**Background**

A supplier of feed drives sells from a catalogue to builders of small machine tools and robots. It needs a brushless AC servo motor with a built-in holding brake, shaft position feedback and a terminal box. The maker is an electric motor works. Its coils are wound by hand, and it can pay for only one new press tool for sheet steel.

**Goals**

- Give 10 N m continuously and 35 N m at peak, up to 3,000 rpm both ways, from an amplifier on 400 V mains. The axis starts and reverses all shift.
- Hold 10 N m with the power off.
- Report the shaft's absolute position within one turn. The zero must be adjustable with the motor on the machine.
- Turn evenly at slow feeds, so that the tool leaves no marks.
- Carry 700 N across the middle of the shaft end and 200 N pushing inwards, with a bearing life of 15,000 hours at 3,000 rpm.
- Warn the amplifier before the winding is damaged by heat.

**Constraints**

- The machine's plate has a 103 H7 centring bore and four M8 threads on a 130 mm circle.
- Customers use clamping couplings, which need a plain 19 k6 x 40 mm shaft end with an M6 centre thread.
- Cables arrive from behind, through one M25 and one M20 entry.
- Behind the mounting face there is 400 mm of length and 130 mm of width, with 155 mm above the shaft's axis.
- One fitter lifts the motor: 20 kg at most.
- Air up to 40 °C, with coolant splash and dust: IP54. No cooling air or water is supplied.
- 2,000 motors a year, at a works cost below €600.

---

**What the axis asks for**

At 10 N m and 3,000 rpm (314 rad/s) the shaft gives 3.1 kW. I expect about 300 W of losses, so the motor takes 3.4 kW, and those losses must leave without a fan. The shaft sees 700 N across its end, 200 N inwards and 35 N m of torque.

**How thick, how long**

For the same loading of iron and copper, torque follows stator diameter squared times length. I choose a 115 mm square body with a stack 104 mm across and 160 mm long. The motor then ends 355.5 mm behind the mounting face, over the cover's screw heads.

- A 100 mm body leaves room for an 89 mm stack. That must be 160 x (104/89)² = 218 mm long, and the motor grows to about 414 mm, over the limit.
- A 130 mm body takes a 118 mm stack only 124 mm long. Its larger rotor has nearly 30 % more inertia in core and magnets, which an axis that reverses all shift pays for at every stroke. The length saved isn't needed.

**Eighteen slots, wound by hand**

The stator has 18 slots and the rotor six poles. Each phase has six coils of 15 or 16 turns, 93 in all, wound through 2.6 mm slot mouths. I estimate 100 V between lines at 1,000 rpm. That means √3 x 100/104.7 = 1.65 N m per ampere, so about 6 A continuous and, with a little saturation, 22 A peak. At 3,000 rpm the motor generates 300 V, which leaves the amplifier 100 V below 400 V. Whether that covers the winding's resistance and inductance at 22 A has to be worked out; if not, it needs fewer turns.

The one press tool goes to the stator sheet. All 320 sheets are 0.5 mm M400-50A steel of one shape. The end turns lie in three tiers, one per phase, with insulating sheet between them. A thermistor for 145 °C sits in each phase.

Slot liners, wedges and that sheet are polyester film faced with aramid paper, of class F (155 °C). Plain polyester costs less but is good for only 130 °C: the end turns reach an estimated 132 °C, and the thermistors would trip 15 °C too late.

**A rotor meant not to cog**

Magnets passing 18 slots cog every 20°. Four rings of magnets, each turned 5° from the last, spread that over one slot pitch. Each ring sits on its own sintered steel sleeve, 40 mm long, whose nubs set the 5°. Stamped rotor sheets would need more press tooling. The field in this iron is nearly steady, so it doesn't need to be laminated.

The 24 magnets are samarium-cobalt, 4 mm thick. I accept their price for their resistance to demagnetising when the motor is hot and at peak current. A glass band 0.3 mm thick holds them, and leaves a 0.7 mm air gap.

**Getting 300 W out**

A fan and its cowl would have to fit in the 44 mm left behind the motor, and would draw in coolant mist. Heat leaves through the housing and the machine's plate instead.

The housing is an aluminium 6063 extrusion with 24 grooves on its faces and four on its bevels. A solid block would weigh 8.5 kg before cutting and end near 2.6 kg, so cost decides for the extrusion.

The stack is 0.2 mm larger than its bore and is shrunk in at 170 °C. At 120 °C the aluminium outgrows the steel by 0.12 mm. In the widest bore 0.045 mm remains, about 3 MPa over 52,000 mm², which holds far more than 35 N m. The stack's own tolerance comes off that 0.045 mm and has yet to be set. A spring pin backs it up.

**Bearings and shaft**

The front bearing is a 6205 and the rear one a 6203, 270.5 mm apart. The front one carries 700 x 318/270.5 = 823 N, the rear one 123 N and, with the preload spring's push, 325 N of thrust. With the rotor's weight and magnetic pull I put their equivalent loads at about 870 and 620 N.

The rear bearing is fixed by shoulders and circlips. The front one floats against a wave spring of 100 to 125 N, because the hot housing grows up to 0.3 mm more than the shaft. Fixing both would put that growth into the balls.

The shaft is C45. At the root of its 19 mm end, bending gives 21 MPa and peak torque 26 MPa of shear, or 50 MPa combined.

**Brake in the nose, resolver in the tail**

The bought brake gives 12 N m and sits in the front shield. Holding torque then doesn't pass through the rotor, and the brake's stray field stays away from the feedback at the rear. Its 54 mm bore passes over the 52 mm bearing, so brake and shield come off together and leave the bearing free for a puller.

An optical encoder would put electronics beside a housing near 115 °C. A two-pole resolver is copper and iron, and is absolute over one turn. Three clamps hold it, so that it can be turned to its zero with only the rear cover off.

**Shields and mounting face**

Both shields are gravity die cast in A356, then turned so that their seats run true; 2,000 a year carries the moulds. Four pockets behind the 11 mm flange give access to its M8 screws. The M6 screws that join shield to housing stand in line with the 9 mm flange holes, and the key reaches them through those holes.

**Terminal box and leads**

Base and lid are die cast in A380. Their joint slopes by 20°: the rear wall is tall enough for both glands, while the front wall is low and leaves the terminals open to tools.

Phase leads rise through a bushed hole in the housing to three brass studs. Brake, thermistor and resolver leads plug into a small board. The brake's leads cross the stator in a notch in the stack's outer edge.

O-rings seal the spigots, flat gaskets the box, and a 25 x 42 x 7 lip seal the shaft.

**Order of assembly**

1. Wind the stator and shrink it into the housing.
2. Build the rotor and fit it to the rear shield with bearing and resolver.
3. Guide it in from the rear on a mandrel screwed into the shaft's centre thread, against the magnets' pull.
4. Slide the front shield over the mandrel, plug in the brake 40 mm short of home, and close the joint.
5. Press in the seal, set the resolver, and fit cover and box.

**Check against the brief**

- Torque and speed: to be tested in 40 °C air, with a shift's starts and reversals. I estimate end turns at 132 °C at 10 N m, on a 300 x 300 x 12 mm plate.
- Holding: met cold, by the brake's rating of 12 N m against 10; its torque at the housing's heat isn't shown and is to be tested. It is a parking brake and won't hold the 35 N m peak.
- Position: met, absolute over one turn. The zero can be set on the machine, but how far the cable lets the resolver's body turn has to be worked out.
- Even turning: to be tested.
- Shaft load: met. Even trebled for the sharp step, 50 MPa makes 150, and C45 bears about 280 MPa in endless reversal.
- Bearing life: met for fatigue. The front bearing reaches (14/0.87)³ million turns, 23,000 hours; the rear one (9.56/0.62)³, about 20,000 hours; 15,000 are asked. Grease life at this heat is to be tested.
- Heat warning: to be tested. The thermistor in each phase trips at 145 °C, which leaves 155 - 145 = 10 °C to the insulation's limit when the winding heats slowly. Its response at peak current is to be tested.
- Plate, shaft end and cable entries: met, with a 103 js6 pilot, four 9 mm holes on 130 mm, a plain 19 k6 x 40 mm end with M6 thread, and M25 and M20 glands at the rear.
- Size: met, at 355.5 mm long, 116 mm wide and 137 mm above the axis, within 400, 130 and 155 mm.
- Mass: estimated at 16.5 kg; a sum by pieces comes nearer 17.5 kg. Both are under 20 kg; to be weighed.
- IP54: to be tested.
- Cost: not costed; parts and labour have to be summed against the €600 before release. The extrusion, the single sheet shape and the cast shields and box serve it.

Weak spots to be dealt with before release:

- The housing runs at 112 to 118 °C and burns a hand that touches it. The motor carries a hot-surface sign on top, in front of the terminal box, and its manual has the machine's builder guard it wherever hands can reach; how hot such a guard gets, and how much it warms the winding, has to be tested.
- The class F insulation of slots and end turns still needs an ageing test.
- Hot and at low voltage, the brake's magnet pulls about 580 N against 520 N of springs. Its maker must confirm that it releases at the full 0.2 mm stroke, or fit a stronger coil.

Weak spots I accept:

- Replacing the resolver means opening the rear joint, because its cable runs forward through the shield.
- The 103 mm pilot is no IEC size, so other machines need an adapter plate.

design.py (build123d, millimetres) builds the pieces and their assembly, and ends with product, the parts list, where each made piece names the folder of its shop programs. Its other words: bodies: what moves as one, the first standing still; joins: how the copies of a body hold; joints: a tree, each at 0 in the pose drawn; flexible: thin and springy; cables: drawn only; order: each copy with the way it comes from, and how far; show: about six seconds of the product at work; stands: false if it is held, hung or bolted down; mounted: what a wall, door or bench holds; in_place: wound, tied or threaded where it sits; carries: the load of its use; yearly: how many are made in a year; spec: the ratings, loads, sizes and flows of such a product; drives: what moves each axis; tools: tool points with their payload; tolerances: datums, sizes and fits that matter, by piece. Part 1 of 2:

FILE: design.py
"""Brushless AC servo motor, 115 frame, with holding brake, resolver and terminal box."""

from math import cos, radians, sin, sqrt, tan

from build123d import *


# Round pieces have their axis along z and y up. A station (..._AT) is a distance behind the flange face.

# Frame
FRAME = 115
HALF = FRAME / 2
BEVEL = 9.5
CORNER_R = (FRAME - BEVEL) / sqrt(2)
BOLT_R = 65  # flange holes and shield screws lie in line
REGISTER_D, SPIGOT_L = 106, 7
SPIGOT_PLAY = 0.08
CORD, CORD_GROOVE_W, CORD_GROOVE_DEPTH = 2, 2.8, 1.5  # O-rings, squeezed by a quarter
CORD_RAMP_H, CORD_RAMP_L = 0.7, 1.2  # lead-in of the bores, wider than the seated O-ring
LEAD_IN, WIDE_LEAD_IN = 0.5, 1
DRAFT, CORE_DRAFT, CAST_R = 1, 2, 2
CLEAR = {3: 3.4, 4: 4.5, 5: 5.5, 6: 6.6}  # ISO 273 medium
PITCH = {3: 0.5, 4: 0.7, 5: 0.8, 6: 1}
WASHER = {4: (4.3, 9, 0.8), 5: (5.3, 10, 1), 6: (6.4, 12, 1.6)}  # ISO 7089
SPRING_WASHER_T = 0.5  # DIN 137, pressed flat

# Front shield
FRONT_L = 70
FLANGE_T, FLANGE_HOLE_D = 11, 9
PILOT_D, PILOT_H = 103, 4
POCKET_END, POCKET_SAG, POCKET_FILLET, BAND_W = 61, 1.5, 1.5, 38
POCKET_EDGE = (HALF + 2, BAND_W / 2 - 1.7)  # where a pocket's arc runs out, just beyond the side face
SEAT_AT, SEAT_D, SEAT_R = 62, 50, 83  # flats under the screws' washers, swept by a disc cutter
SEAL_D, SEAL_W, SEAL_AT = 42, 7, 7  # shaft seal DIN 3760, 25 x 42 x 7
LIP_GRIP, RIM_GRIP = 0.6, 0.3  # how much its rubber gives on the shaft and in the seat
LIP_D, LIP_END = 36, 16
FRONT_BEARING, FRONT_BEARING_AT = (25, 52, 15), 20  # 6205
WAVES, WAVE_TURNS, WAVE_T, WAVE_BITE = 4, 3, 0.5, 0.2  # its preload spring: 100 to 125 N over all tolerances, cold or hot
FLOAT_PLAY = 0.02
BRAKE_ROOM_D, BRAKE_PILOT_L, BRAKE_PILOT_PLAY = 95, 5, 0.05  # the room ends in a seat that centres the brake
DOWEL_D, DOWEL_L, DOWEL_R, DOWEL_HOLE_D, DOWEL_HOLE_L = 4, 5, 32, 4.2, 6  # a pin in the brake's face clocks it
BRAKE_SCREW_R, BRAKE_CBORE_D, BRAKE_CBORE_END = 40, 9, 19
SEALING_RING = (5.2, 7.5, 1)  # DIN 7603 A, under the brake's screws
WEB_AT, HUB_R, RIB_W, RIB_END_R = 8, 32, 15, 43

# Housing
HOUSING_L = 238
GROOVES, GROOVE_W, GROOVE_DEPTH = (25, 33, 41), 3.5, 4
CORNER_GROOVE_W, CORNER_GROOVE_DEPTH = 4, 3
PROFILE_R = 0.6
RAW_BORE_D, PORT_D, PORT_THREAD_L = 102, 5, 18
END_ROOM_D, SHOULDER_W = 105, 2  # rooms round the end turns, 3 clear of them, and the shoulder on which the stack stops
SHOULDER_GAP_W, SHOULDER_GAP_R = 6, 51.7  # extruded way for the brake's leads through that shoulder
EARTH_LAND_D, EARTH_LAND_DEPTH = 20, 0.3  # bare spot face for the frame's earth lug, under a hole in the box's floor
PIN_D, PIN_L, PIN_X, PIN_AT, PIN_SUNK, PIN_HOLE_L = 5, 10, 9, 233, 0.2, 10.5  # spring pin into the stack, under the box
LEAD_HOLE_D, LEAD_HOLE_AT = 20, 290
BUSH_BORE_D, BUSH_L, BUSH_COLLAR, BUSH_GRIP = 17, 10, (24, 1.5), 0.3  # rubber bush in that hole
LABEL_W, LABEL_L, LABEL_T, LABEL_R, LABEL_AT = 19, 33, 0.2, 1, 90
SIGN_R, SIGN_CORNER_R, SIGN_AT = 22, 2, 125  # hot-surface sign, on the plain band between label and box

# Rear shield and cover
REAR_AT, REAR_L, REAR_PROUD = FRONT_L + HOUSING_L, 40, 0.5
REAR_BEARING, REAR_BEARING_AT = (17, 40, 12), 292  # 6203
NOSE_AT, NOSE_D, REAR_HUB_D, REAR_LIP_D = 287, 52, 62, 34
REAR_WEB, REAR_RECESS_D, REAR_ROOM_D = (8, 15), 94, 93
HUB_CONE = (-10, -4)  # where the hub widens
WINDOW_R, WINDOW_W, WINDOW_ARC = 39, 8, 36  # crescent for the resolver's cable
REAR_CBORE_D, REAR_GRIP = 11, 10
COVER_W, COVER_T, COVER_BORE_D, COVER_SPIGOT_WALL = 109, 3.5, 96, 4.5
COVER_SCREW_R, COVER_SCREW_ANGLE, COVER_THREAD_L = 57, 32, 10
PRY_W, PRY_H, PRY_R = 10, 1.5, 50  # two notches under the cover's rim, for a screwdriver

# Stator
STATOR_D, STATOR_BORE_D, STACK_AT, STACK_L, SHEET = 104, 62, 106, 160, 0.5
SHRINK_FIT = 0.2  # the housing goes on at 170 C; at 120 C it has outgrown the stack by 0.12 and still grips
LAMINATION_D = STATOR_D + SHRINK_FIT
SLOTS, TOOTH_W, SLOT_TOP, SLOT_BOTTOM, SLOT_MOUTH, SLOT_R = 18, 5.6, 32.3, 43.5, 2.6, 2
NOTCH_W, NOTCH_DEPTH, NOTCH_R = 5, 3, 1
LINER_T, CUFF_GAP, SLOT_PLAY = 0.35, 0.5, 0.03
WEDGE_T, WEDGE_LEG, WEDGE_R = 0.5, 4, 1  # a channel whose legs lap the liner's by 3
COIL_TOP = SLOT_TOP + WEDGE_LEG + 0.2
SEPARATOR_T, SEPARATOR_D, SEPARATOR_INNER_R, SEPARATOR_RADII = 0.25, 99.2, 41, (0.5, 1.5, 1.5, 0.5)
COIL_SPAN, TIER_T, TIER_GAP, TIER_START = 60, 5.5, SEPARATOR_T + 2 * SLOT_PLAY, 4.5
TIER_INNER_R, TIER_OUTER_R, COIL_SIDE_ARC = 44, 49, 14
PHASES = {"U": (0, 190), "V": (1, 110), "W": (2, 150)}  # tier of the end turns, angle of the first coil
BEADS, BEAD_D, BEAD_L, LEAD_R = {"U": 220, "V": 200, "W": 180}, 3, 6, 38.5  # angle of each phase's thermistor; leads and beads lie on that radius
END_SHEETS = 4  # of the stack's 320 laminations, so many at each end are drawn one by one
PACK_L = STACK_L - 2 * END_SHEETS * SHEET
PACK_AT = STACK_AT + END_SHEETS * SHEET

# Rotor
POLES, MAGNET_T, MAGNET_ARC, MAGNET_RINGS, GLUE = 6, 4, 50, 4, 0.05
CORE_D, MAGNET_END_PLAY = 52, 0.3
FENCE_W, FENCE_H, FENCE_R = 4.2, 1.2, 0.3  # ribs of the core, between the magnets
NUB_D, NUB_H, NUB_R, NUB_DRAFT, NUB_PLAY, NUB_HOLE_D = 5, 1.5, 21, 10, 0.15, 5.5  # each core is clocked to the one before
ROTOR_D, ROTOR_FIT = 60.6, 0.04
RING_T = 5
MAGNET_L = STACK_L / MAGNET_RINGS
MAGNET_OUTER_R = CORE_D / 2 + MAGNET_T
SKEW_STEP = 360 / SLOTS / MAGNET_RINGS

# Shaft
END_D, END_L, END_CHAMFER = 19, 40, 1  # IEC 60072
END_THREAD_L, END_HOLE_L = 16, 21  # centre thread DIN 332 M6
END_SINK_D = 10
BRAKE_SEAT_D, COLLAR_D, CORE_SEAT_D, NECK_D, TAIL_D = 30, 36, 32, 22, 12
COLLAR_AT, NECK_AT, TAIL_AT, THREAD_AT, SHAFT_END = 77, 273, 307, 330, 347
RELIEF_D, RELIEF_W, GRINDING_RELIEF = 10.4, 2, 0.3  # undercuts for the thread and the grinding wheel
BRAKE_KEY, RESOLVER_KEY = (8, 7, 14, 4), (3, 3, 10, 1.8)  # DIN 6885 A: width, height, length, depth in the shaft
BRAKE_CLIP = (28.6, 37, 1.5)  # DIN 471 30: groove, rim, thickness
TAIL_CLIP = (16.2, 21.5, 1)  # DIN 471 17
BORE_CLIP = (42.5, 34.5, 1.75)  # DIN 472 40
CLIP_PLAY = 0.1
SHIM = (28, 39.9, 0.3)  # DIN 988 28 x 40, picked at assembly so that the rear bearing's outer ring keeps under 0.03 of end play

# Brake and resolver
BRAKE_AT, BRAKE_D, BRAKE_BORE_D, BRAKE_L = 36, 90, 54, 36  # its bore passes over the front bearing, so it comes off with the shield
BRAKE_MAGNET_L, ARMATURE_T, ARMATURE_BORE_D, DISC_T, DISC_D = 21, 5, 60, 6, 74
BRAKE_GAP = 0.15  # the armature's stroke, 0.2 at most
DISC_LIFT = BRAKE_GAP / 2
ARMATURE_CONE = (1, 3)  # from the pole face: where its bore starts to widen, and where it is clear of the hub
BRAKE_COIL, BRAKE_POST_D, BRAKE_POST_R, BRAKE_THREAD_L = (62, 74, 14), 6, 41, 12
BRAKE_HUB_D, BRAKE_HUB_L = 42, 18
SPLINES, SPLINE_W, SPLINE_D, SPLINE_L, SPLINE_PLAY = 18, 4.5, 58, 12, 0.08
BRAKE_HUB_AT = COLLAR_AT - BRAKE_HUB_L
KEY_AT = COLLAR_AT - BRAKE_HUB_L / 2
SOCKET, SOCKET_WALL, SOCKET_R, SOCKET_ANGLE = (9, 12, 6), 0.8, 39, 210  # on the brake's counter plate: width, length, height
PLUG_IN, PLUG_OUT, PLUG_PLAY, LATCH = 8, 5, 0.05, (3, 2, 0.4)
BRAKE_LEAD_HOLE_D, BRAKE_LEAD_R, BRAKE_LEAD_ANGLE = 4, 41, 230
RESOLVER_D, RESOLVER_L, RESOLVER_BORE_D, RESOLVER_FLANGE_D, RESOLVER_FLANGE_T = 52.37, 26, 33, 59, 2.5  # size 21: 2.062 inches
RESOLVER_ROTOR_D, RESOLVER_ROTOR_L = 32, 20
SPACER_D, SPACER_L, SPACER_EDGE = 18, 4, 0.3
CLAMP_R, CLAMP_D, CLAMP_FOOT_D, CLAMP_T, CLAMP_BITE = 34, 14, 8, 2, 0.15
LOCK_NUT = (18, 10.8, 14.4)  # ISO 10511 M12 x 1: across flats, height of the hexagon, height over the insert

# Terminal box: its origin is the middle of the box, on the face that presses the foot gasket; y to the rear, z up
BOX_AT, BOX_W, BOX_L, BOX_WALL, BOX_CORNER = 272, 115, 122, 3.5, 5
GASKET_T, GASKET_GAP, GASKET_LAND = 1.5, 1.2, 3.5  # cast stops let the screws squeeze the gaskets by a fifth
BOX_FLOOR, JOINT_Z, JOINT_SLOPE, LID_TOP = 4.5, 41.5, 20, 75
PAD_W, PAD_H = 48, 3
FOOT_W, FOOT_R, FOOT_Y = 84, 6, -8
FOOT_GASKET_W, RAIL_W = 45, 18  # the gasket lies on the housing's plain band, between the foot's two rails
LID_SCREW_X, LID_SCREW_Y, RECESS_R, RECESS_WALL = 51.5, 55, 6, 2.5
LEDGES, EARS = (33.5, 69), (11.5, 47.5)  # front and rear: under the screws' washers, under the base's ears
ROOM_DRAFT, GLAND_SEAT_W = 1.5, 4
STOP_D, STOP_H, STOP_PLAY, STOP_DRAFT = 8, 3.3, 0.6, 3  # stops round the screws; those on the ears locate the lid too
FOOT_SCREWS = [(x, y) for y in (-27, 26) for x in (-14, 14)]
LEAD_HOLE_Y = LEAD_HOLE_AT - BOX_AT
GLANDS, GLAND_Z, GLAND_SEAT_Y, GLAND_PAD_T, GLAND_PAD_H = {25: -22, 20: 22}, 32, 60, 5, 17  # thread (EN 60423) and its x
BOSS_TOP, BOSS_D, BOSS_THREAD_L, EARTH_THREAD_L, ROOT_R = 16, {3: 6, 4: 8}, 7.5, 8.5, 0.8
BLOCK_XY, BLOCK_W, BLOCK_L, BLOCK_H, BLOCK_FOOT, STUD_PITCH, STUD_L = (-33, 6), 20, 66, 12, 4, 14, 16
STUD_COLLAR, STUD_ROOT_L = (9, 3), 8  # across flats, height
BLOCK_HOLES = [(0, -27), (0, 27)]
EARTH_XY, EARTH_LAND_XY, FRAME_EARTH_XY = (33, 5), (8, -5), (12, -3)  # the supply's earth screw, and the one in the housing
BOARD_XY, BOARD_W, BOARD_L, BOARD_T = (10, -27), 36, 56, 1.6
BOARD_HOLES = [(x, y) for y in (-24, 24) for x in (-14, 14)]
BLOCK_SCREWS = [(BLOCK_XY[0] + x, BLOCK_XY[1] + y) for x, y in BLOCK_HOLES]
BOARD_SCREWS = [(BOARD_XY[0] + y, BOARD_XY[1] - x) for x, y in BOARD_HOLES]  # the board lies across the box
LID_SCREWS = [(x, y) for y in (-LID_SCREW_Y, LID_SCREW_Y) for x in (-LID_SCREW_X, LID_SCREW_X)]

UP = (Align.CENTER, Align.CENTER, Align.MIN)
DOWN = (Align.CENTER, Align.CENTER, Align.MAX)


def slope(degrees):
    return tan(radians(degrees))


def polar(r, degrees):
    return r * cos(radians(degrees)), r * sin(radians(degrees))


def ring_of(r, count, first=0):
    return [polar(r, first + k * 360 / count) for k in range(count)]


CORNER_SCREWS = ring_of(BOLT_R, 4, 45)
BRAKE_SCREWS = ring_of(BRAKE_SCREW_R, 6)
CLAMP_SCREWS = ring_of(CLAMP_R, 3, 30)
COVER_SCREWS = ring_of(COVER_SCREW_R, 4, COVER_SCREW_ANGLE)


def turned(outline):
    """The solid that an outline of (diameter, z) sweeps about z."""
    with BuildPart() as part:
        with BuildSketch(Plane.XZ):
            Polygon(*[(d / 2, z) for d, z in outline], align=None)
        revolve(axis=Axis.Z)
    return part.part


def tube(bore, outside, length, z=0):
    return turned([(bore, z), (outside, z), (outside, z + length), (bore, z + length)])


def drilled(d, depth, thread=0, thread_l=0):
    """A blind hole from z = 0 down, with the drill's point and, at its mouth, a thread."""
    mouth = [(thread, 0), (thread, -thread_l), (d, -thread_l)] if thread else [(d, 0)]
    return turned([(0, 0), *mouth, (d, -depth), (0, -depth - d / 2 * slope(20))])


def tapped(size, length):
    return drilled(size - PITCH[size], length + 3 * PITCH[size], size, length)


def octagon(width):
    half = width / 2
    quarter = [(half, half - BEVEL), (half - BEVEL, half)]
    return [(x * c - y * s, x * s + y * c) for c, s in ((1, 0), (0, 1), (-1, 0), (0, -1)) for x, y in quarter]


def spigot_outline(bore_d, root, way):
    """A spigot from its root to its tip, with the groove for an O-ring in its middle."""
    d, groove_d = bore_d - SPIGOT_PLAY, bore_d - 2 * CORD_GROOVE_DEPTH
    near, far, tip = (SPIGOT_L - CORD_GROOVE_W) / 2, (SPIGOT_L + CORD_GROOVE_W) / 2, SPIGOT_L - 0.2
    steps = [(d, 0), (d, near), (groove_d, near), (groove_d, far), (d, far), (d, tip - LEAD_IN), (d - 2 * LEAD_IN, tip)]
    return [(across, root + way * z) for across, z in steps]


# Front shield: z = 0 is the flange face. The die parts on the upright plane through the axis.

FRONT_SPIGOT = spigot_outline(REGISTER_D, FRONT_L, 1)
FRONT_SEAT_D = FRONT_BEARING[1] + FLOAT_PLAY
BRAKE_PILOT_D, BRAKE_PILOT_END = BRAKE_D + BRAKE_PILOT_PLAY, BRAKE_AT + BRAKE_PILOT_L
BRAKE_ROOM = [(BRAKE_ROOM_D + 2 * WIDE_LEAD_IN, FRONT_SPIGOT[-1][1]), (BRAKE_ROOM_D, FRONT_SPIGOT[-1][1] - WIDE_LEAD_IN), (BRAKE_ROOM_D, BRAKE_PILOT_END),
              (BRAKE_PILOT_D + 2 * WIDE_LEAD_IN, BRAKE_PILOT_END), (BRAKE_PILOT_D, BRAKE_PILOT_END - WIDE_LEAD_IN), (BRAKE_PILOT_D, BRAKE_AT)]
FRONT_SEAT = [(FRONT_SEAT_D + 2 * WIDE_LEAD_IN, BRAKE_AT), (FRONT_SEAT_D, BRAKE_AT - WIDE_LEAD_IN), (FRONT_SEAT_D, LIP_END), (LIP_D, LIP_END)]
SEAL_BORE = [(SEAL_D + 2 * LEAD_IN, -PILOT_H), (SEAL_D, LEAD_IN - PILOT_H), (SEAL_D, SEAL_AT + SEAL_W), (LIP_D, SEAL_AT + SEAL_W)]
PILOT = [(PILOT_D - 2 * LEAD_IN, -PILOT_H), (PILOT_D, LEAD_IN - PILOT_H), (PILOT_D, 0)]


def front_skin(stock=0):
    """The cast outside: flange, rear plate and the four pockets between them."""
    lean = HALF * slope(DRAFT)
    ridge, edge = HALF + lean / 2, HALF - lean / 2
    with BuildPart() as part:
        with BuildSketch(Plane.XY.offset(-stock)):
            side = [(0, ridge), (edge - BEVEL + lean / 2, edge + BEVEL * slope(DRAFT)), (HALF, HALF - BEVEL)]
            side += [(x, -y) for x, y in side[::-1]]
            Polygon(*side, *[(-x, y) for x, y in side[-2:0:-1]], align=None)
        extrude(amount=FRONT_L + 2 * stock)
        with BuildPart(mode=Mode.PRIVATE) as pocket:
            with BuildSketch():
                with BuildLine():
                    a, b = POCKET_EDGE, POCKET_EDGE[::-1]
                    ThreePointArc(a, polar((HALF + BAND_W / 2) / sqrt(2) - POCKET_SAG, 45), b)
                    Polyline(b, (b[0], FRAME), (FRAME, FRAME), (FRAME, a[1]), a)
                make_face()
            extrude(amount=FRONT_L)
            with BuildSketch(Plane.XZ):
                Polygon((0, FLANGE_T + lean), (2 * FRAME, FLANGE_T - 3 * lean), (2 * FRAME, POCKET_END + 3 * lean), (0, POCKET_END - lean), align=None)
            extrude(amount=2 * FRAME, both=True, mode=Mode.INTERSECT)
            fillet(pocket.edges().filter_by(GeomType.LINE, reverse=True), POCKET_FILLET)
            mirror(about=Plane.YZ)
            mirror(about=Plane.XZ)
        add(pocket.part, mode=Mode.SUBTRACT)
    return part.part


def front_cells(stock=0):
    """The six cored cells between the ribs that carry the bearing's hub and the brake"""
    with BuildPart() as part:
        with BuildSketch(Plane.XY.offset(BRAKE_AT + stock)) as cells:
            Circle(RIB_END_R + stock * slope(CORE_DRAFT))
            Circle(HUB_R - stock * slope(CORE_DRAFT), mode=Mode.SUBTRACT)
            with PolarLocations(BRAKE_SCREW_R, 6):
                Rectangle(2 * RIB_W, RIB_W - 2 * stock * slope(CORE_DRAFT), mode=Mode.SUBTRACT)
            fillet(cells.vertices(), 4)
        extrude(amount=WEB_AT - BRAKE_AT - stock, taper=CORE_DRAFT)
        fillet(part.edges().group_by(Axis.Z)[0], CAST_R)
    return part.part


def make_front_shield():
    with BuildPart() as part:
        add(front_skin())
        add(turned([(0, -PILOT_H), *PILOT, (0, 0)]))
        add(turned([(0, FRONT_L), *FRONT_SPIGOT, (0, FRONT_SPIGOT[-1][1])]))
        add(turned([(0, -PILOT_H), *SEAL_BORE, *FRONT_SEAT[::-1], *BRAKE_ROOM[::-1], (0, BRAKE_ROOM[0][1])]), mode=Mode.SUBTRACT)
        add(front_cells(), mode=Mode.SUBTRACT)
        with Locations(*CORNER_SCREWS):
            Cylinder(FLANGE_HOLE_D / 2, 2 * FLANGE_T, align=UP, mode=Mode.SUBTRACT)
            Cylinder(CLEAR[6] / 2, FRONT_L, align=UP, mode=Mode.SUBTRACT)
        with Locations(*[(x, y, SEAT_AT) for x, y in ring_of(SEAT_R, 4, 45)]):
            Cylinder(SEAT_D / 2, 3, align=DOWN, mode=Mode.SUBTRACT)
        with Locations(*[(x, y, -PILOT_H) for x, y in BRAKE_SCREWS]):
            Cylinder(BRAKE_CBORE_D / 2, PILOT_H + BRAKE_CBORE_END, align=UP, mode=Mode.SUBTRACT)
            Cylinder(CLEAR[5] / 2, PILOT_H + BRAKE_AT, align=UP, mode=Mode.SUBTRACT)
        with Locations((DOWEL_R, 0, BRAKE_AT)):
            add(drilled(DOWEL_HOLE_D, DOWEL_HOLE_L), mode=Mode.SUBTRACT)
    return part.part


# Housing: z = 0 is its front end.

SHOULDER_Z = STACK_AT - FRONT_L - SHOULDER_W
HOUSING_FRONT = [(REGISTER_D + 2 * CORD_RAMP_H, 0), (REGISTER_D, CORD_RAMP_L), (REGISTER_D, SPIGOT_L), (END_ROOM_D, SPIGOT_L),
                 (END_ROOM_D, SHOULDER_Z), (RAW_BORE_D, SHOULDER_Z)]
SEAT_END_Z = STACK_AT + STACK_L - FRONT_L
HOUSING_REAR = [(REGISTER_D + 2 * CORD_RAMP_H, HOUSING_L), (REGISTER_D, HOUSING_L - CORD_RAMP_L), (REGISTER_D, HOUSING_L - SPIGOT_L),
                (END_ROOM_D, HOUSING_L - SPIGOT_L), (END_ROOM_D, SEAT_END_Z + 2), (STATOR_D, SEAT_END_Z),
                (STATOR_D, STACK_AT - FRONT_L), (RAW_BORE_D, STACK_AT - FRONT_L)]
EARTH_LAND, FRAME_EARTH, *HOUSING_TOP_HOLES = [(-x, BOX_AT + y - FRONT_L) for x, y in (EARTH_LAND_XY, FRAME_EARTH_XY, *FOOT_SCREWS)]


def housing_profile():
    with BuildSketch() as profile:
        Polygon(*octagon(FRAME), align=None)
        with PolarLocations(HALF, 4):
            with Locations(*[(0, side * groove) for groove in GROOVES for side in (-1, 1)]):
                Rectangle(2 * GROOVE_DEPTH, GROOVE_W, mode=Mode.SUBTRACT)
        with PolarLocations(CORNER_R, 4, 45):
            Rectangle(2 * CORNER_GROOVE_DEPTH, CORNER_GROOVE_W, mode=Mode.SUBTRACT)
        fillet(profile.vertices(), PROFILE_R)
        Circle(RAW_BORE_D / 2, mode=Mode.SUBTRACT)
        with Locations((0, SHOULDER_GAP_R)):
            RectangleRounded(SHOULDER_GAP_W, SHOULDER_GAP_W, PROFILE_R, align=(Align.CENTER, Align.MAX), mode=Mode.SUBTRACT)
        with Locations(*CORNER_SCREWS):
            Circle(PORT_D / 2, mode=Mode.SUBTRACT)
    return profile.sketch


def make_housing():
    with BuildPart() as part:
        extrude(housing_profile(), amount=HOUSING_L, dir=(0, 0, 1))
        add(turned([(0, 0), *HOUSING_FRONT, (0, SHOULDER_Z)]), mode=Mode.SUBTRACT)
        add(turned([(0, HOUSING_L), *HOUSING_REAR, (0, STACK_AT - FRONT_L)]), mode=Mode.SUBTRACT)
        with Locations(*[(x, y, z) for x, y in CORNER_SCREWS for z in (0, HOUSING_L - PORT_THREAD_L)]):
            Cylinder(6 / 2, PORT_THREAD_L, align=UP, mode=Mode.SUBTRACT)
        with BuildSketch(Plane.XZ.offset(-HALF)):
            with Locations((0, LEAD_HOLE_AT - FRONT_L)):
                Circle(LEAD_HOLE_D / 2)
            with Locations(FRAME_EARTH, *HOUSING_TOP_HOLES):
                Circle(4 / 2)
            with Locations((PIN_X, PIN_AT - FRONT_L)):
                Circle(PIN_D / 2)
        extrude(amount=12, mode=Mode.SUBTRACT)
        with BuildSketch(Plane.XZ.offset(-HALF)):
            with Locations(EARTH_LAND):
                Circle(EARTH_LAND_D / 2)
        extrude(amount=EARTH_LAND_DEPTH, mode=Mode.SUBTRACT)
    return part.part


def make_label():
    with BuildPart() as part:
        with BuildSketch():
            RectangleRounded(LABEL_W, LABEL_L, LABEL_R)
        extrude(amount=LABEL_T)
    return part.part


def make_heat_sign():
    """The yellow triangle that warns of a hot surface."""
    with BuildPart() as part:
        with BuildSketch() as sign:
            Polygon(*ring_of(SIGN_R, 3, 90), align=None)
            fillet(sign.vertices(), SIGN_CORNER_R)
        extrude(amount=LABEL_T)
    return part.part


# Rear shield: z = 0 is the face that meets the housing, and the die's parting.

REAR_SPIGOT = spigot_outline(REGISTER_D, 0, -1)
NOSE_Z, REAR_SEAT_Z = NOSE_AT - REAR_AT, REAR_BEARING_AT - REAR_AT
BORE_CLIP_Z = REAR_SEAT_Z - SHIM[2] - BORE_CLIP[2]
REAR_SEAT = [(REAR_BEARING[1] + 2 * LEAD_IN, NOSE_Z), (REAR_BEARING[1], NOSE_Z + LEAD_IN),
             (REAR_BEARING[1], REAR_SEAT_Z + REAR_BEARING[2]), (REAR_LIP_D, REAR_SEAT_Z + REAR_BEARING[2])]
RESOLVER_SEAT_D = RESOLVER_D + 0.03
RESOLVER_SEAT = [(RESOLVER_SEAT_D + 2 * LEAD_IN, REAR_WEB[1]), (RESOLVER_SEAT_D, REAR_WEB[1] - LEAD_IN), (RESOLVER_SEAT_D, -1), (REAR_LIP_D, -1)]
COVER_SEAT = [(COVER_BORE_D + 2 * CORD_RAMP_H, REAR_L), (COVER_BORE_D, REAR_L - CORD_RAMP_L), (COVER_BORE_D, REAR_L - SPIGOT_L - 1), (REAR_ROOM_D - 2, REAR_L - SPIGOT_L - 1)]
CLAMP_PAD_D, CLAMP_PAD_H = 80, 1  # turned land for the resolver's flange and clamps


def rear_skin(stock=0):
    with BuildPart() as part:
        with BuildSketch(Plane.XY.offset(-stock)):
            Polygon(*octagon(FRAME + 2 * REAR_PROUD + 2 * stock * slope(DRAFT)), align=None)
        extrude(amount=REAR_L + 2 * stock, taper=DRAFT)
    return part.part


def rear_recess(stock=0):
    """The cast ring between the hub and the spigot"""
    lean, web = slope(CORE_DRAFT), REAR_WEB[0]
    with BuildPart() as part:
        with BuildSketch(Plane.XZ) as section:
            Polygon((NOSE_D / 2 - stock * lean, NOSE_Z - stock), (REAR_RECESS_D / 2 + (stock - NOSE_Z) * lean, NOSE_Z - stock),
                    (REAR_RECESS_D / 2 - web * lean, web), (REAR_HUB_D / 2 + (web - HUB_CONE[1]) * lean, web),
                    (REAR_HUB_D / 2, HUB_CONE[1]), (NOSE_D / 2 + (HUB_CONE[0] - NOSE_Z) * lean, HUB_CONE[0]), align=None)
            fillet(section.vertices().group_by(Axis.Y)[-1], CAST_R)
        revolve(axis=Axis.Z)
    return part.part


def rear_room(stock=0):
    """The cast room for the resolver, with a raised land for its flange and clamps"""
    lean, floor = slope(CORE_DRAFT), REAR_WEB[1] - CLAMP_PAD_H
    with BuildPart() as part:
        with BuildSketch(Plane.XZ) as section:
            Polygon((0, REAR_WEB[1] + stock), (CLAMP_PAD_D / 2 - stock, REAR_WEB[1] + stock), (CLAMP_PAD_D / 2 + CLAMP_PAD_H, floor),
                    (REAR_ROOM_D / 2 - (REAR_L - floor) * lean, floor), (REAR_ROOM_D / 2 + stock * lean, REAR_L + stock), (0, REAR_L + stock), align=None)
            fillet(section.vertices().group_by(Axis.Y)[0].sort_by(Axis.X)[-1], CAST_R)
        revolve(axis=Axis.Z)
    return part.part


def rear_window(stock=0):
    with BuildPart() as part:
        with BuildSketch(Plane.XY.offset(REAR_WEB[0] - CAST_R)):
            SlotArc(Edge.make_circle(WINDOW_R, start_angle=90 - WINDOW_ARC / 2, end_angle=90 + WINDOW_ARC / 2), WINDOW_W)
        extrude(amount=REAR_WEB[1] + stock, taper=-CORE_DRAFT)
    return part.part


def make_rear_shield():
    with BuildPart() as part:
        add(rear_skin())
        add(turned([(0, 0), *REAR_SPIGOT, (REAR_HUB_D + 10, REAR_SPIGOT[-1][1]), (REAR_HUB_D, NOSE_Z), (0, NOSE_Z)]))
        add([rear_recess(), rear_room(), rear_window()], mode=Mode.SUBTRACT)
        add(turned([(0, NOSE_Z), *REAR_SEAT, *RESOLVER_SEAT[::-1], (0, REAR_WEB[1])]), mode=Mode.SUBTRACT)
        add(turned([(0, REAR_L), *COVER_SEAT, (0, COVER_SEAT[-1][1])]), mode=Mode.SUBTRACT)
        add(tube(0, BORE_CLIP[0], BORE_CLIP[2] + CLIP_PLAY, BORE_CLIP_Z), mode=Mode.SUBTRACT)
        with Locations(*[(x, y, REAR_L) for x, y in CORNER_SCREWS]):
            CounterBoreHole(CLEAR[6] / 2, REAR_CBORE_D / 2, REAR_L - REAR_GRIP, REAR_L)
        with Locations(*[(x, y, REAR_L) for x, y in COVER_SCREWS]):
            add(tapped(4, COVER_THREAD_L), mode=Mode.SUBTRACT)
        with Locations(*[(x, y, REAR_WEB[1]) for x, y in CLAMP_SCREWS]):
            Hole(3 / 2, REAR_WEB[1] - REAR_WEB[0] + 2)
    return part.part


# Rear cover: z = 0 is the face that meets the shield

COVER_SPIGOT = spigot_outline(COVER_BORE_D, 0, -1)


def cover_dish():
    """The hollow inside the cover's spigot."""
    d, depth = COVER_BORE_D - 2 * COVER_SPIGOT_WALL, SPIGOT_L
    with BuildPart() as part:
        with Locations((0, 0, 0.5)):
            Cone(d / 2 + (depth + 0.5) * slope(5), d / 2, depth + 0.5, align=DOWN)
        fillet(part.edges().group_by(Axis.Z)[-1], 1.5)
    return part.part


def cover_plate(stock=0):
    with BuildPart() as part:
        with BuildSketch(Plane.XY.offset(-stock)):
            Polygon(*octagon(COVER_W + 2 * stock * slope(3)), align=None)
        extrude(amount=COVER_T + stock, taper=3)
        fillet(part.edges().group_by(Axis.Z)[-1], 1)
    return part.part


def pry_notches(stock=0):
    with BuildPart() as part:
        with BuildSketch(Plane.XY.offset(-stock)):
            with PolarLocations(PRY_R + PRY_W / 2, 2, 90):
                RectangleRounded(PRY_W + 2 * stock * slope(10), PRY_W + 2 * stock * slope(10), 2)
        extrude(amount=PRY_H + stock, taper=10)
        fillet(part.edges().group_by(Axis.Z)[-1], 0.6)
    return part.part


def make_rear_cover():
    with BuildPart() as part:
        add(cover_plate())
        add(turned([(0, 0), *COVER_SPIGOT, (0, COVER_SPIGOT[-1][1])]))
        add([cover_dish(), pry_notches()], mode=Mode.SUBTRACT)
        with Locations(*[(x, y, COVER_T) for x, y in COVER_SCREWS]):
            Hole(CLEAR[4] / 2, COVER_T)
    return part.part


# Stator


def slot_half_width(x, inset=0):
    return x * slope(180 / SLOTS) - (TOOTH_W / 2 + inset) / cos(radians(180 / SLOTS))


def slot_corners(top, inset=0):
    """A slot on the x axis between parallel teeth, from x = top to its bottom."""
    bottom = SLOT_BOTTOM - inset
    near, far = slot_half_width(top, inset), slot_half_width(bottom, inset)
    return [(top, -near), (bottom, -far), (bottom, far), (top, near)]


def slot_face(top, inset=0):
    with BuildSketch() as slot:
        Polygon(*slot_corners(top, inset), align=None)
        fillet(slot.vertices().group_by(Axis.X)[-1], SLOT_R - inset)
    return slot.sketch


def stator_section():
    with BuildSketch() as section:
        Circle(LAMINATION_D / 2)
        Circle(STATOR_BORE_D / 2, mode=Mode.SUBTRACT)
        with PolarLocations(0, SLOTS):
            add(slot_face(SLOT_TOP), mode=Mode.SUBTRACT)
        with PolarLocations(STATOR_BORE_D / 2, SLOTS):
            Rectangle(4, SLOT_MOUTH, mode=Mode.SUBTRACT)
        with Locations((0, STATOR_D / 2)):  # the brake's leads lie here
            RectangleRounded(NOTCH_W, 2 * NOTCH_DEPTH, NOTCH_R, mode=Mode.SUBTRACT)
    return section.sketch


def make_stator_lamination():
    with BuildPart() as part:
        extrude(stator_section(), amount=SHEET)
    return part.part


def make_stator_pack():
    """The inner 312 laminations, bonded on a mandrel, as one solid"""
    with BuildPart() as part:
        extrude(stator_section(), amount=PACK_L)
        with Locations(Plane((PIN_X, HALF, PIN_AT - PACK_AT), z_dir=(0, 1, 0))):  # drilled through the housing after shrinking
            add(drilled(PIN_D, PIN_HOLE_L), mode=Mode.SUBTRACT)
    return part.part


def tier_z(tier):
    """How far the near side of a tier of end turns stands from the stack."""
    return TIER_START + tier * (TIER_T + TIER_GAP)


def cuff(phase):
    """How far a liner stands out of the stack: it sleeves its coil past the end turns of the other phases."""
    return tier_z(PHASES[phase][0]) - CUFF_GAP


def phase_slots(phase):
    return [PHASES[phase][1] - COIL_SPAN / 2 + k * COIL_SPAN for k in range(POLES)]


def liner_section():
    """Its legs run up under the tooth tips."""
    with BuildSketch() as section:
        add(slot_face(SLOT_TOP + SLOT_PLAY, SLOT_PLAY))
        add(slot_face(SLOT_TOP, SLOT_PLAY + LINER_T), mode=Mode.SUBTRACT)
    return section.sketch


def make_slot_liner(phase):
    with BuildPart() as part:
        extrude(liner_section(), amount=STACK_L + 2 * cuff(phase))
    return part.part


LINED = 2 * SLOT_PLAY + LINER_T  # what the liner takes from each wall of the slot


def wedge_face(inset, end):
    with BuildSketch() as face:
        top = SLOT_TOP + SLOT_PLAY + inset
        near, far = slot_half_width(top, LINED + inset), slot_half_width(end, LINED + inset)
        Polygon((top, -near), (end, -far), (end, far), (top, near), align=None)
        fillet(face.vertices().group_by(Axis.X)[0], WEDGE_R - inset)
    return face.sketch


def wedge_section():
    with BuildSketch() as section:
        add(wedge_face(0, SLOT_TOP + WEDGE_LEG))
        add(wedge_face(WEDGE_T, COIL_TOP), mode=Mode.SUBTRACT)
    return section.sketch


WEDGE_L = STACK_L + 2 * cuff("U")


def make_slot_wedge():
    with BuildPart() as part:
        extrude(wedge_section(), amount=WEDGE_L)
    return part.part


def separator_window():
    """The inner edge, as (x, y, radius), with a notch for each coil side of V and W."""
    notch = [(x, y, radius) for (x, y), radius in zip(slot_corners(SEPARATOR_INNER_R), SEPARATOR_RADII)]
    turns = sorted(angle % 360 for angle in phase_slots("V") + phase_slots("W"))
    return [(x * c - y * s, x * s + y * c, radius) for c, s in (polar(1, angle) for angle in turns) for x, y, radius in notch]


def make_phase_separator():
    """It lies between two tiers of end turns, and stands out past them on both sides."""
    with BuildPart() as part:
        with BuildSketch():
            Circle(SEPARATOR_D / 2)
            add(rounded_polygon(separator_window()), mode=Mode.SUBTRACT)
        extrude(amount=SEPARATOR_T)
    return part.part


def sector(inner, outer, arc):
    with BuildSketch() as face:
        with BuildLine():
            ThreePointArc(polar(inner, -arc / 2), (inner, 0), polar(inner, arc / 2))
            ThreePointArc(polar(outer, -arc / 2), (outer, 0), polar(outer, arc / 2))
            Line(polar(inner, -arc / 2), polar(outer, -arc / 2))
            Line(polar(inner, arc / 2), polar(outer, arc / 2))
        make_face()
    return face.sketch


def tier_end(phase):
    """The rear face of a phase's end turns, from the front of the stack."""
    return STACK_L + tier_z(PHASES[phase][0]) + TIER_T


def make_winding(phase):
    """One phase: six coils in series, of 15 and 16 turns and wound left and right in turn, so that the 31 turns of a slot part both ways.
    They are taped and laced at both ends. The end turns are drawn as three tiers, with the jumpers inside them"""
    tier, first = PHASES[phase]
    reach = tier_z(tier)
    with BuildPart() as coils:
        with BuildSketch(Plane.XY.offset(-reach - TIER_T), Plane.XY.offset(STACK_L + reach)) as turns:
            Circle(TIER_OUTER_R)
            Circle(COIL_TOP, mode=Mode.SUBTRACT)
            with PolarLocations(0, POLES):
                add(sector(STATOR_BORE_D / 2, TIER_INNER_R, COIL_SPAN - COIL_SIDE_ARC), mode=Mode.SUBTRACT)
            fillet(turns.face().inner_wires()[0].vertices(), 2)
        extrude(amount=TIER_T)
        fillet(coils.edges().group_by(Axis.Z)[0] + coils.edges().group_by(Axis.Z)[-1], 1.5)
        with BuildSketch(Plane.XY.offset(-reach - 2)):
            with PolarLocations(0, POLES, COIL_SPAN / 2):
                add(slot_face(COIL_TOP + 0.1, LINED))
        extrude(amount=STACK_L + 2 * reach + 4)
        with BuildSketch():
            with PolarLocations(0, POLES, COIL_SPAN / 2):
                add(wedge_face(WEDGE_T + SLOT_PLAY, COIL_TOP + 1))
        extrude(amount=STACK_L)
    with BuildPart() as part:
        add(coils.part, rotation=(0, 0, first))
        with Locations((*polar(LEAD_R, BEADS[phase]), tier_end(phase))):  # the thermistor is buried among the wires
            Cylinder(BEAD_D / 2 + SLOT_PLAY, BEAD_L, align=DOWN, mode=Mode.SUBTRACT)
    return part.part


def make_thermistor():
    """One of the triple sensor's beads, in its insulating cap."""
    with BuildPart() as part:
        Cylinder(BEAD_D / 2, BEAD_L, align=DOWN)
        fillet(part.edges().group_by(Axis.Z)[0], 1)
    return part.part


# Rotor: the shaft's z is the station.

FRONT_SHOULDER = FRONT_BEARING_AT + FRONT_BEARING[2]
TAIL_CLIP_AT = REAR_BEARING_AT + REAR_BEARING[2]
RING_AT = STACK_AT - RING_T
SHAFT_FRONT = [(END_D - 2 * END_CHAMFER, -END_L), (END_D, END_CHAMFER - END_L), (END_D, 0),
               (FRONT_BEARING[0] - 2 * LEAD_IN, 0), (FRONT_BEARING[0], 2 * LEAD_IN), (FRONT_BEARING[0], FRONT_SHOULDER),
               (BRAKE_SEAT_D - LEAD_IN, FRONT_SHOULDER), (BRAKE_SEAT_D, FRONT_SHOULDER + LEAD_IN), (BRAKE_SEAT_D, COLLAR_AT),
               (COLLAR_D - 2 * LEAD_IN, COLLAR_AT), (COLLAR_D, COLLAR_AT + LEAD_IN)]
SHAFT_REAR = [(TAIL_D - 2 * END_CHAMFER, SHAFT_END), (TAIL_D, SHAFT_END - END_CHAMFER), (TAIL_D, THREAD_AT), (TAIL_D, THREAD_AT - RELIEF_W), (TAIL_D, TAIL_AT),
              (REAR_BEARING[0] - LEAD_IN, TAIL_AT), (REAR_BEARING[0], TAIL_AT - LEAD_IN), (REAR_BEARING[0], REAR_BEARING_AT),
              (NECK_D - LEAD_IN, REAR_BEARING_AT), (NECK_D, REAR_BEARING_AT - LEAD_IN), (NECK_D, NECK_AT),
              (CORE_SEAT_D - 2 * LEAD_IN, NECK_AT), (CORE_SEAT_D, NECK_AT - 3 * LEAD_IN), (CORE_SEAT_D, RING_AT), (COLLAR_D, RING_AT)]
FRONT_GROOVES = [(FRONT_BEARING[0] - 2 * GRINDING_RELIEF, FRONT_SHOULDER - RELIEF_W, RELIEF_W),  # diameter, station, width
                 (BRAKE_CLIP[0], BRAKE_HUB_AT - BRAKE_CLIP[2] - CLIP_PLAY, BRAKE_CLIP[2] + CLIP_PLAY)]
REAR_GROOVES = [(RELIEF_D, THREAD_AT - RELIEF_W, RELIEF_W), (TAIL_D - 2 * GRINDING_RELIEF, TAIL_AT, RELIEF_W),
                (TAIL_CLIP[0], TAIL_CLIP_AT, TAIL_CLIP[2] + CLIP_PLAY), (REAR_BEARING[0] - 2 * GRINDING_RELIEF, REAR_BEARING_AT, RELIEF_W)]
CENTRE_D = 4  # centre hole in the tail
RESOLVER_ROTOR_AT = TAIL_AT + SPACER_L
RESOLVER_KEY_AT = RESOLVER_ROTOR_AT + RESOLVER_ROTOR_L / 2
KEYWAYS = [(BRAKE_KEY, BRAKE_SEAT_D, KEY_AT), (RESOLVER_KEY, TAIL_D, RESOLVER_KEY_AT)]


def make_shaft():
    with BuildPart() as part:
        add(turned([(0, -END_L), *SHAFT_FRONT, *SHAFT_REAR[::-1], (0, SHAFT_END)]))
        for d, at, width in FRONT_GROOVES + REAR_GROOVES:
            add(tube(d, COLLAR_D, width, at), mode=Mode.SUBTRACT)
        for (width, _, length, depth), d, at in KEYWAYS:
            with BuildSketch(Plane.XZ.offset(-d / 2)):
                with Locations((0, at)):
                    SlotOverall(length, width, rotation=90)
            extrude(amount=depth, mode=Mode.SUBTRACT)
        with Locations(Plane.XY.offset(-END_L).reverse()):
            add(drilled(5, END_HOLE_L, 6, END_THREAD_L), mode=Mode.SUBTRACT)
            Cone(0, END_SINK_D / 2, END_SINK_D / 2 / slope(30), align=DOWN, mode=Mode.SUBTRACT)
        with Locations((0, 0, SHAFT_END)):
            Cone(0, CENTRE_D / 2, CENTRE_D / 2 / slope(30), align=DOWN, mode=Mode.SUBTRACT)
    return part.part


CORE_BORE_D = CORE_SEAT_D - ROTOR_FIT


def core_outline():
    """Six beds for the magnets, between low ribs."""
    with BuildSketch() as outline:
        with PolarLocations(CORE_D / 2, POLES, 180 / POLES):
            Rectangle(2 * FENCE_H, FENCE_W)
        Circle(CORE_D / 2)
        fillet(outline.vertices(), FENCE_R)
    return outline.sketch


def core_blank():
    """Two nubs on its front face enter two pockets in the core before it, which are turned by one step of the skew."""
    with BuildPart() as part:
        extrude(core_outline(), amount=MAGNET_L)
        with PolarLocations(NUB_R, 2):
            Cone(NUB_D / 2 - NUB_H * slope(NUB_DRAFT), NUB_D / 2, NUB_H, align=DOWN)
        with Locations((0, 0, MAGNET_L)):
            with PolarLocations(NUB_R, 2, SKEW_STEP):
                mouth, depth = (NUB_D + NUB_PLAY) / 2, NUB_H + 0.5
                Cone(mouth - depth * slope(NUB_DRAFT), mouth, depth, align=DOWN, mode=Mode.SUBTRACT)
    return part.part


CORE_BORE = [(CORE_BORE_D + 2 * LEAD_IN, 0), (CORE_BORE_D, LEAD_IN), (CORE_BORE_D, MAGNET_L)]


def make_rotor_core():
    """One of four sleeves of sintered iron, shrunk on hot, that each carry a ring of magnets."""
    with BuildPart() as part:
        add(core_blank())
        add(turned([(0, 0), *CORE_BORE, (0, MAGNET_L)]), mode=Mode.SUBTRACT)
    return part.part


RING_D, RING_BORE_D = 2 * MAGNET_OUTER_R, CORE_BORE_D - 0.04


def make_balancing_ring():
    with BuildPart() as part:
        Cylinder(RING_D / 2, RING_T, align=UP)
        Hole(RING_BORE_D / 2)
        chamfer(part.edges().filter_by(GeomType.CIRCLE), LEAD_IN)
        with PolarLocations(NUB_R, 2):  # the front ring takes the first core's nubs
            Hole(NUB_HOLE_D / 2)
    return part.part


def make_magnet():
    with BuildPart() as part:
        extrude(sector(CORE_D / 2 + GLUE, MAGNET_OUTER_R, MAGNET_ARC), amount=MAGNET_L - MAGNET_END_PLAY, dir=(0, 0, 1))
    return part.part


def make_rotor_band():
    return tube(2 * MAGNET_OUTER_R, ROTOR_D, STACK_L + RING_T)


SPACER_BORE_D = TAIL_D + 0.1


def make_resolver_spacer():
    with BuildPart() as part:
        Cylinder(SPACER_D / 2, SPACER_L, align=UP)
        Hole(SPACER_BORE_D / 2)
        chamfer(part.edges().filter_by(GeomType.CIRCLE), SPACER_EDGE)
    return part.part


# Terminal box


def joint_plane(rise=0):
    """The sloping face of the base, or a plane that lies so much higher."""
    return Plane((0, 0, JOINT_Z + rise), (1, 0, 0), (0, -sin(radians(JOINT_SLOPE)), cos(radians(JOINT_SLOPE))))


STRETCH = 1 / cos(radians(JOINT_SLOPE))  # lengths along the joint against lengths in plan
LID_RISE = GASKET_GAP * STRETCH


def box_outline(inset=0):
    with BuildSketch() as outline:
        RectangleRounded(BOX_W - 2 * inset, (BOX_L - 2 * inset) * STRETCH, BOX_CORNER)
    return outline.sketch


def stepped_corners(inset, step, radii):
    """An outline that steps in round the four screws, as (x, y, radius) on the joint."""
    x, y = BOX_W / 2 - inset, (BOX_L / 2 - inset) * STRETCH
    u, v = LID_SCREW_X - step, (LID_SCREW_Y - step) * STRETCH
    quarter = [(x, v, radii[0]), (u, v, radii[1]), (u, y, radii[0])]
    half = quarter + [(-a, b, r) for a, b, r in quarter[::-1]]
    return half + [(-a, -b, r) for a, b, r in half]


def room_corners(inset=0):
    return stepped_corners(BOX_WALL + inset, RECESS_R + RECESS_WALL + inset, (2, 8))


def rounded_polygon(corners):
    with BuildSketch() as outline:
        Polygon(*[corner[:2] for corner in corners], align=None)
        for x, y, radius in corners:
            fillet(outline.vertices().sort_by_distance((x, y, 0))[0], radius)
    return outline.sketch


def room_outline(inset=0):
    return rounded_polygon(room_corners(inset))


def drafted(outline, draft, rise, way, level):
    """From the joint up (way = 1) or down to a level, leaning in by the draft."""
    reach = LID_TOP
    with BuildPart() as part:
        loft([joint_plane(rise) * outline(), joint_plane(rise + way * reach) * outline(reach * slope(draft))], ruled=True)
        split(bisect_by=Plane.XY.offset(level), keep=Keep.BOTTOM if way > 0 else Keep.TOP)
        fillet(part.faces().filter_by(Plane.XY)[0].edges(), 1.2)
    return part.part


def corner_recesses(levels, way):
    """The four open corners, from the front and rear levels up (way = 1) or down."""
    with BuildPart() as part:
        for x, y in LID_SCREWS:
            with BuildSketch(Plane.XY.offset(levels[y > 0])):
                with Locations((x * (1 + RECESS_R / LID_SCREW_X), y * (1 + RECESS_R / LID_SCREW_Y))):
                    RectangleRounded(4 * RECESS_R, 4 * RECESS_R, RECESS_R - 1)
            extrude(amount=way * 50, taper=-DRAFT)
    return part.part


def stop_top(y):
    """The level face on which the lid bears at a screw."""
    return JOINT_Z + y * slope(JOINT_SLOPE) + STOP_H


def ear_stops(play=0):
    with BuildPart() as part:
        with Locations(*[(x, y, stop_top(y)) for x, y in LID_SCREWS]):
            Cone((STOP_D + play) / 2 + 2 * STOP_H * slope(STOP_DRAFT), (STOP_D + play) / 2, 2 * STOP_H, align=DOWN)
    return part.part


def box_base_body():
    with BuildPart() as part:
        add(drafted(box_outline, DRAFT, 0, -1, BOX_FLOOR))
        add(corner_recesses(EARS, -1), mode=Mode.SUBTRACT)
        with BuildSketch():
            with Locations((0, FOOT_Y)):
                RectangleRounded(FOOT_W, FOOT_W, FOOT_R)
        extrude(amount=BOX_FLOOR + 1, taper=-5)
        fillet(part.faces().filter_by(Plane.XY).sort_by(Axis.Z)[1].inner_wires()[0].edges(), 1)
        with BuildSketch():  # two rails and four stops bear on the housing
            with Locations((0, FOOT_Y)):
                RectangleRounded(FOOT_W, FOOT_W, FOOT_R)
                Rectangle(FOOT_W - 2 * RAIL_W, FOOT_W, mode=Mode.SUBTRACT)
            with Locations(*FOOT_SCREWS):
                Circle(STOP_D / 2)
        extrude(amount=-GASKET_GAP, taper=5)
        add(ear_stops())
    return part.part

BOSSES = [*[(3, BOSS_THREAD_L, xy) for xy in BOARD_SCREWS], *[(4, BOSS_THREAD_L, xy) for xy in BLOCK_SCREWS], (4, EARTH_THREAD_L, EARTH_XY)]


def box_base_room():
    with BuildPart() as part:
        add(drafted(room_outline, ROOM_DRAFT, 0, -1, BOX_FLOOR + BOX_WALL))
        with BuildSketch(Plane.XY.offset(BOX_WALL)):
            with Locations((0, FOOT_Y)):
                RectangleRounded(FOOT_W - 2 * BOX_WALL, FOOT_W - 2 * BOX_WALL, 3)
        extrude(amount=BOX_FLOOR + 1, taper=-5)
        fillet(part.edges().group_by(Axis.Z)[0], 1.2)
        with BuildSketch(Plane.YZ):  # the rear wall is thicker where the glands screw in
            inner, top = GLAND_SEAT_Y - GLAND_PAD_T, GLAND_Z + GLAND_PAD_H
            Polygon((inner - top * slope(ROOM_DRAFT), 0), (BOX_L / 2, 0), (BOX_L / 2, top + 10), (inner, top), align=None)
        extrude(amount=BOX_W / 2, both=True, mode=Mode.SUBTRACT)
        fillet(part.edges(Select.NEW), ROOT_R)
        for size, _, xy in BOSSES:
            with Locations((*xy, BOSS_TOP)):
                Cone(BOSS_D[size] / 2 + BOSS_TOP * slope(ROOM_DRAFT), BOSS_D[size] / 2, BOSS_TOP, align=DOWN, mode=Mode.SUBTRACT)
            fillet(part.edges(Select.NEW), ROOT_R)
    return part.part


def make_box_base():
    with BuildPart() as part:
        add(box_base_body())
        add(box_base_room(), mode=Mode.SUBTRACT)
        with Locations((0, LEAD_HOLE_Y, BOX_WALL)):
            Hole(LEAD_HOLE_D / 2, BOX_WALL)
        with Locations((*EARTH_LAND_XY, BOX_WALL)):
            Hole(EARTH_LAND_D / 2, BOX_WALL)
        with Locations(*[(x, y, BOX_WALL) for x, y in FOOT_SCREWS]):
            Hole(CLEAR[4] / 2, BOX_WALL + GASKET_GAP)
        for size, length, xy in BOSSES:
            with Locations((*xy, BOSS_TOP)):
                add(tapped(size, length), mode=Mode.SUBTRACT)
        for x, y in LID_SCREWS:
            with Locations((x, y, stop_top(y))):
                Hole(5 / 2, stop_top(y) - EARS[y > 0])
        for size, x in GLANDS.items():
            with Locations(Plane((x, GLAND_SEAT_Y + 2, GLAND_Z), z_dir=(0, 1, 0))):
                CounterBoreHole(size / 2, size / 2 + GLAND_SEAT_W, 2, GLAND_PAD_T + 5)
    return part.part


def box_lid_body():
    with BuildPart() as part:
        add(drafted(box_outline, DRAFT, LID_RISE, 1, LID_TOP))
        add(corner_recesses(LEDGES, 1), mode=Mode.SUBTRACT)
        with BuildSketch(Plane.XY.offset(LID_TOP)):
            RectangleRounded(PAD_W, PAD_W, 2)
        extrude(amount=PAD_H, taper=5)
        fillet(part.edges().group_by(Axis.Z)[-1], 0.6)
        fillet(part.faces().filter_by(Plane.XY).sort_by(Axis.Z)[-2].inner_wires()[0].edges(), 0.6)
    return part.part


def box_lid_room():
    with BuildPart() as part:
        add(drafted(room_outline, ROOM_DRAFT, LID_RISE, 1, LID_TOP - BOX_WALL))
        with BuildSketch(Plane.XY.offset(LID_TOP - BOX_WALL - 1)):
            RectangleRounded(PAD_W - 2 * BOX_WALL, PAD_W - 2 * BOX_WALL, 3)
        extrude(amount=PAD_H + 1, taper=10)
        fillet(part.edges().group_by(Axis.Z)[-1], 1)
    return part.part


def box_lid_holes():
    """Cored, with draft, from each ledge down to the stop."""
    with BuildPart() as part:
        for x, y in LID_SCREWS:
            depth = LEDGES[y > 0] - stop_top(y)
            with Locations((x, y, stop_top(y))):
                Cone(CLEAR[5] / 2, CLEAR[5] / 2 + depth * slope(ROOM_DRAFT), depth, align=UP)
    return part.part


def make_box_lid():
    with BuildPart() as part:
        add(box_lid_body())
        add([box_lid_room(), ear_stops(STOP_PLAY)], mode=Mode.SUBTRACT)
        add(box_lid_holes(), mode=Mode.SUBTRACT)
    return part.part


LID_GASKET_CORNERS = stepped_corners(0, RECESS_R + RECESS_WALL - GASKET_LAND, (1, 8 - GASKET_LAND))
FOOT_GASKET = (FOOT_GASKET_W, FOOT_W, STOP_D / 2 + GASKET_LAND)  # width, length, corner radius
FOOT_WINDOW = (FOOT_GASKET_W - 2 * GASKET_LAND, FOOT_W - 2 * GASKET_LAND, STOP_D / 2)


def make_lid_gasket():
    """It runs inside the four screws, and sticks to the lid by its adhesive back."""
    with BuildPart() as part:
        with BuildSketch():
            add(rounded_polygon(LID_GASKET_CORNERS))
            add(room_outline(), mode=Mode.SUBTRACT)
        extrude(amount=GASKET_T)
    return part.part


def make_foot_gasket():
    """It runs round the leads' hole, the earth lug, the four screws and the pin."""
    with BuildPart() as part:
        with BuildSketch():
            RectangleRounded(*FOOT_GASKET)
            RectangleRounded(*FOOT_WINDOW, mode=Mode.SUBTRACT)
        extrude(amount=GASKET_T)
    return part.part


def make_connection_board():
    with BuildPart() as part:
        with BuildSketch():
            Rectangle(BOARD_W, BOARD_L)
            with Locations(*BOARD_HOLES):
                Circle(3.2 / 2, mode=Mode.SUBTRACT)
        extrude(amount=BOARD_T)
    return part.part


# Bought parts


def make_cap_screw(size, length):
    """ISO 4762."""
    head_d, key = {3: (5.5, 2.5), 4: (7, 3), 5: (8.5, 4), 6: (10, 5)}[size]
    with BuildPart() as part:
        Cylinder(head_d / 2, size, align=UP)
        chamfer(part.edges().group_by(Axis.Z)[-1], size / 10)
        Cylinder(size / 2, length, align=DOWN)
        chamfer(part.edges().group_by(Axis.Z)[0], size / 10)
        with BuildSketch(Plane.XY.offset(size)):
            RegularPolygon(key / 2, 6, major_radius=False)
        extrude(amount=-0.55 * size, mode=Mode.SUBTRACT)
    return part.part


def make_nut(size, flats, height):
    with BuildPart() as part:
        with BuildSketch():
            RegularPolygon(flats / 2, 6, major_radius=False)
            Circle(size / 2, mode=Mode.SUBTRACT)
        extrude(amount=height)
    return part.part


def make_lock_nut():
    flats, hexagon, height = LOCK_NUT
    with BuildPart() as part:
        add(make_nut(TAIL_D, flats, hexagon))
        add(tube(TAIL_D, flats - 1, height - hexagon, hexagon))
        chamfer(part.edges().group_by(Axis.Z)[-1].sort_by(SortBy.RADIUS)[-1], 1.2)
    return part.part


def make_o_ring(bore_d):
    """Seated on the root of its groove, and drawn round, into the bore that squeezes it."""
    with BuildPart() as part:
        Torus(bore_d / 2 - CORD_GROOVE_DEPTH + CORD / 2, CORD / 2)
    return part.part


def make_circlip(groove_d, rim_d, thickness):
    with BuildPart() as part:
        add(tube(*sorted((groove_d, rim_d)), thickness))
        Box(groove_d, 3, thickness, align=(Align.MIN, Align.CENTER, Align.MIN), mode=Mode.SUBTRACT)
    return part.part


def make_bearing_ring(bearing, outer):
    bore, outside, width = bearing
    race_d, pitch_r, ball_r = bore + 0.32 * (outside - bore), (bore + outside) / 4, 0.14 * (outside - bore)
    with BuildPart() as part:
        add(tube(race_d + 0.1, outside, width) if outer else tube(bore, race_d, width))
        chamfer(part.edges().filter_by(GeomType.CIRCLE).group_by(SortBy.RADIUS)[-1 if outer else 0], 0.6)
        with Locations((0, 0, width / 2)):
            Torus(pitch_r, ball_r if outer else ball_r + 0.05, mode=Mode.ADD if outer else Mode.SUBTRACT)
    return part.part


def make_wave_spring():
    """Three turns, crest to crest, 8.5 high when free; it is drawn nearly squeezed, its crests a little into the bearing."""
    step, angles = (FRONT_BEARING_AT - LIP_END + WAVE_BITE) / WAVE_TURNS, range(0, 360, 9)
    rise = step - WAVE_T + 0.02
    rims = [Edge.make_spline([(*polar(d / 2, a), rise * (1 - cos(radians(WAVES * a))) / 2) for a in angles], periodic=True)
            for d in (SEAL_D + 1, FRONT_BEARING[1] - 1)]
    with BuildPart() as part:
        with Locations(*[Location((0, 0, k * step), (0, 0, k * 180 / WAVES)) for k in range(WAVE_TURNS)]):
            add(Solid.extrude(Face.make_surface_from_curves(*rims), (0, 0, WAVE_T)))
    return part.part


def make_spring_pin():
    """ISO 8752, as it sits in its hole, without its slit"""
    return tube(PIN_D - 2, PIN_D, PIN_L, -PIN_L)


def make_cable_bush():
    collar_d, collar_t = BUSH_COLLAR
    outside = LEAD_HOLE_D + BUSH_GRIP
    with BuildPart() as part:
        add(turned([(BUSH_BORE_D, -BUSH_L), (outside, -BUSH_L), (outside, 0), (collar_d, 0), (collar_d, collar_t), (BUSH_BORE_D, collar_t)]))
        chamfer(part.edges().filter_by(GeomType.CIRCLE).group_by(SortBy.RADIUS)[0], LEAD_IN)
    return part.part


def make_shaft_seal():
    """Drawn free: its lip reaches into the shaft, and its rim into the seat."""
    lip, rim = FRONT_BEARING[0], SEAL_D + RIM_GRIP
    return turned([(lip + 1.5, 0), (rim, 0), (rim, SEAL_W), (SEAL_D - 3, SEAL_W), (SEAL_D - 3, 3), (lip + 5, 3),
                   (lip + 5, SEAL_W - 1), (lip + 1.5, SEAL_W - 1), (lip - LIP_GRIP, SEAL_W - 2), (lip - LIP_GRIP, SEAL_W - 3)])


def make_key(width, height, length, depth):
    """Its origin lies in the shaft's skin."""
    with BuildPart() as part:
        with BuildSketch(Plane.XZ.offset(depth)):
            SlotOverall(length, width, rotation=90)
        extrude(amount=-height)
    return part.part
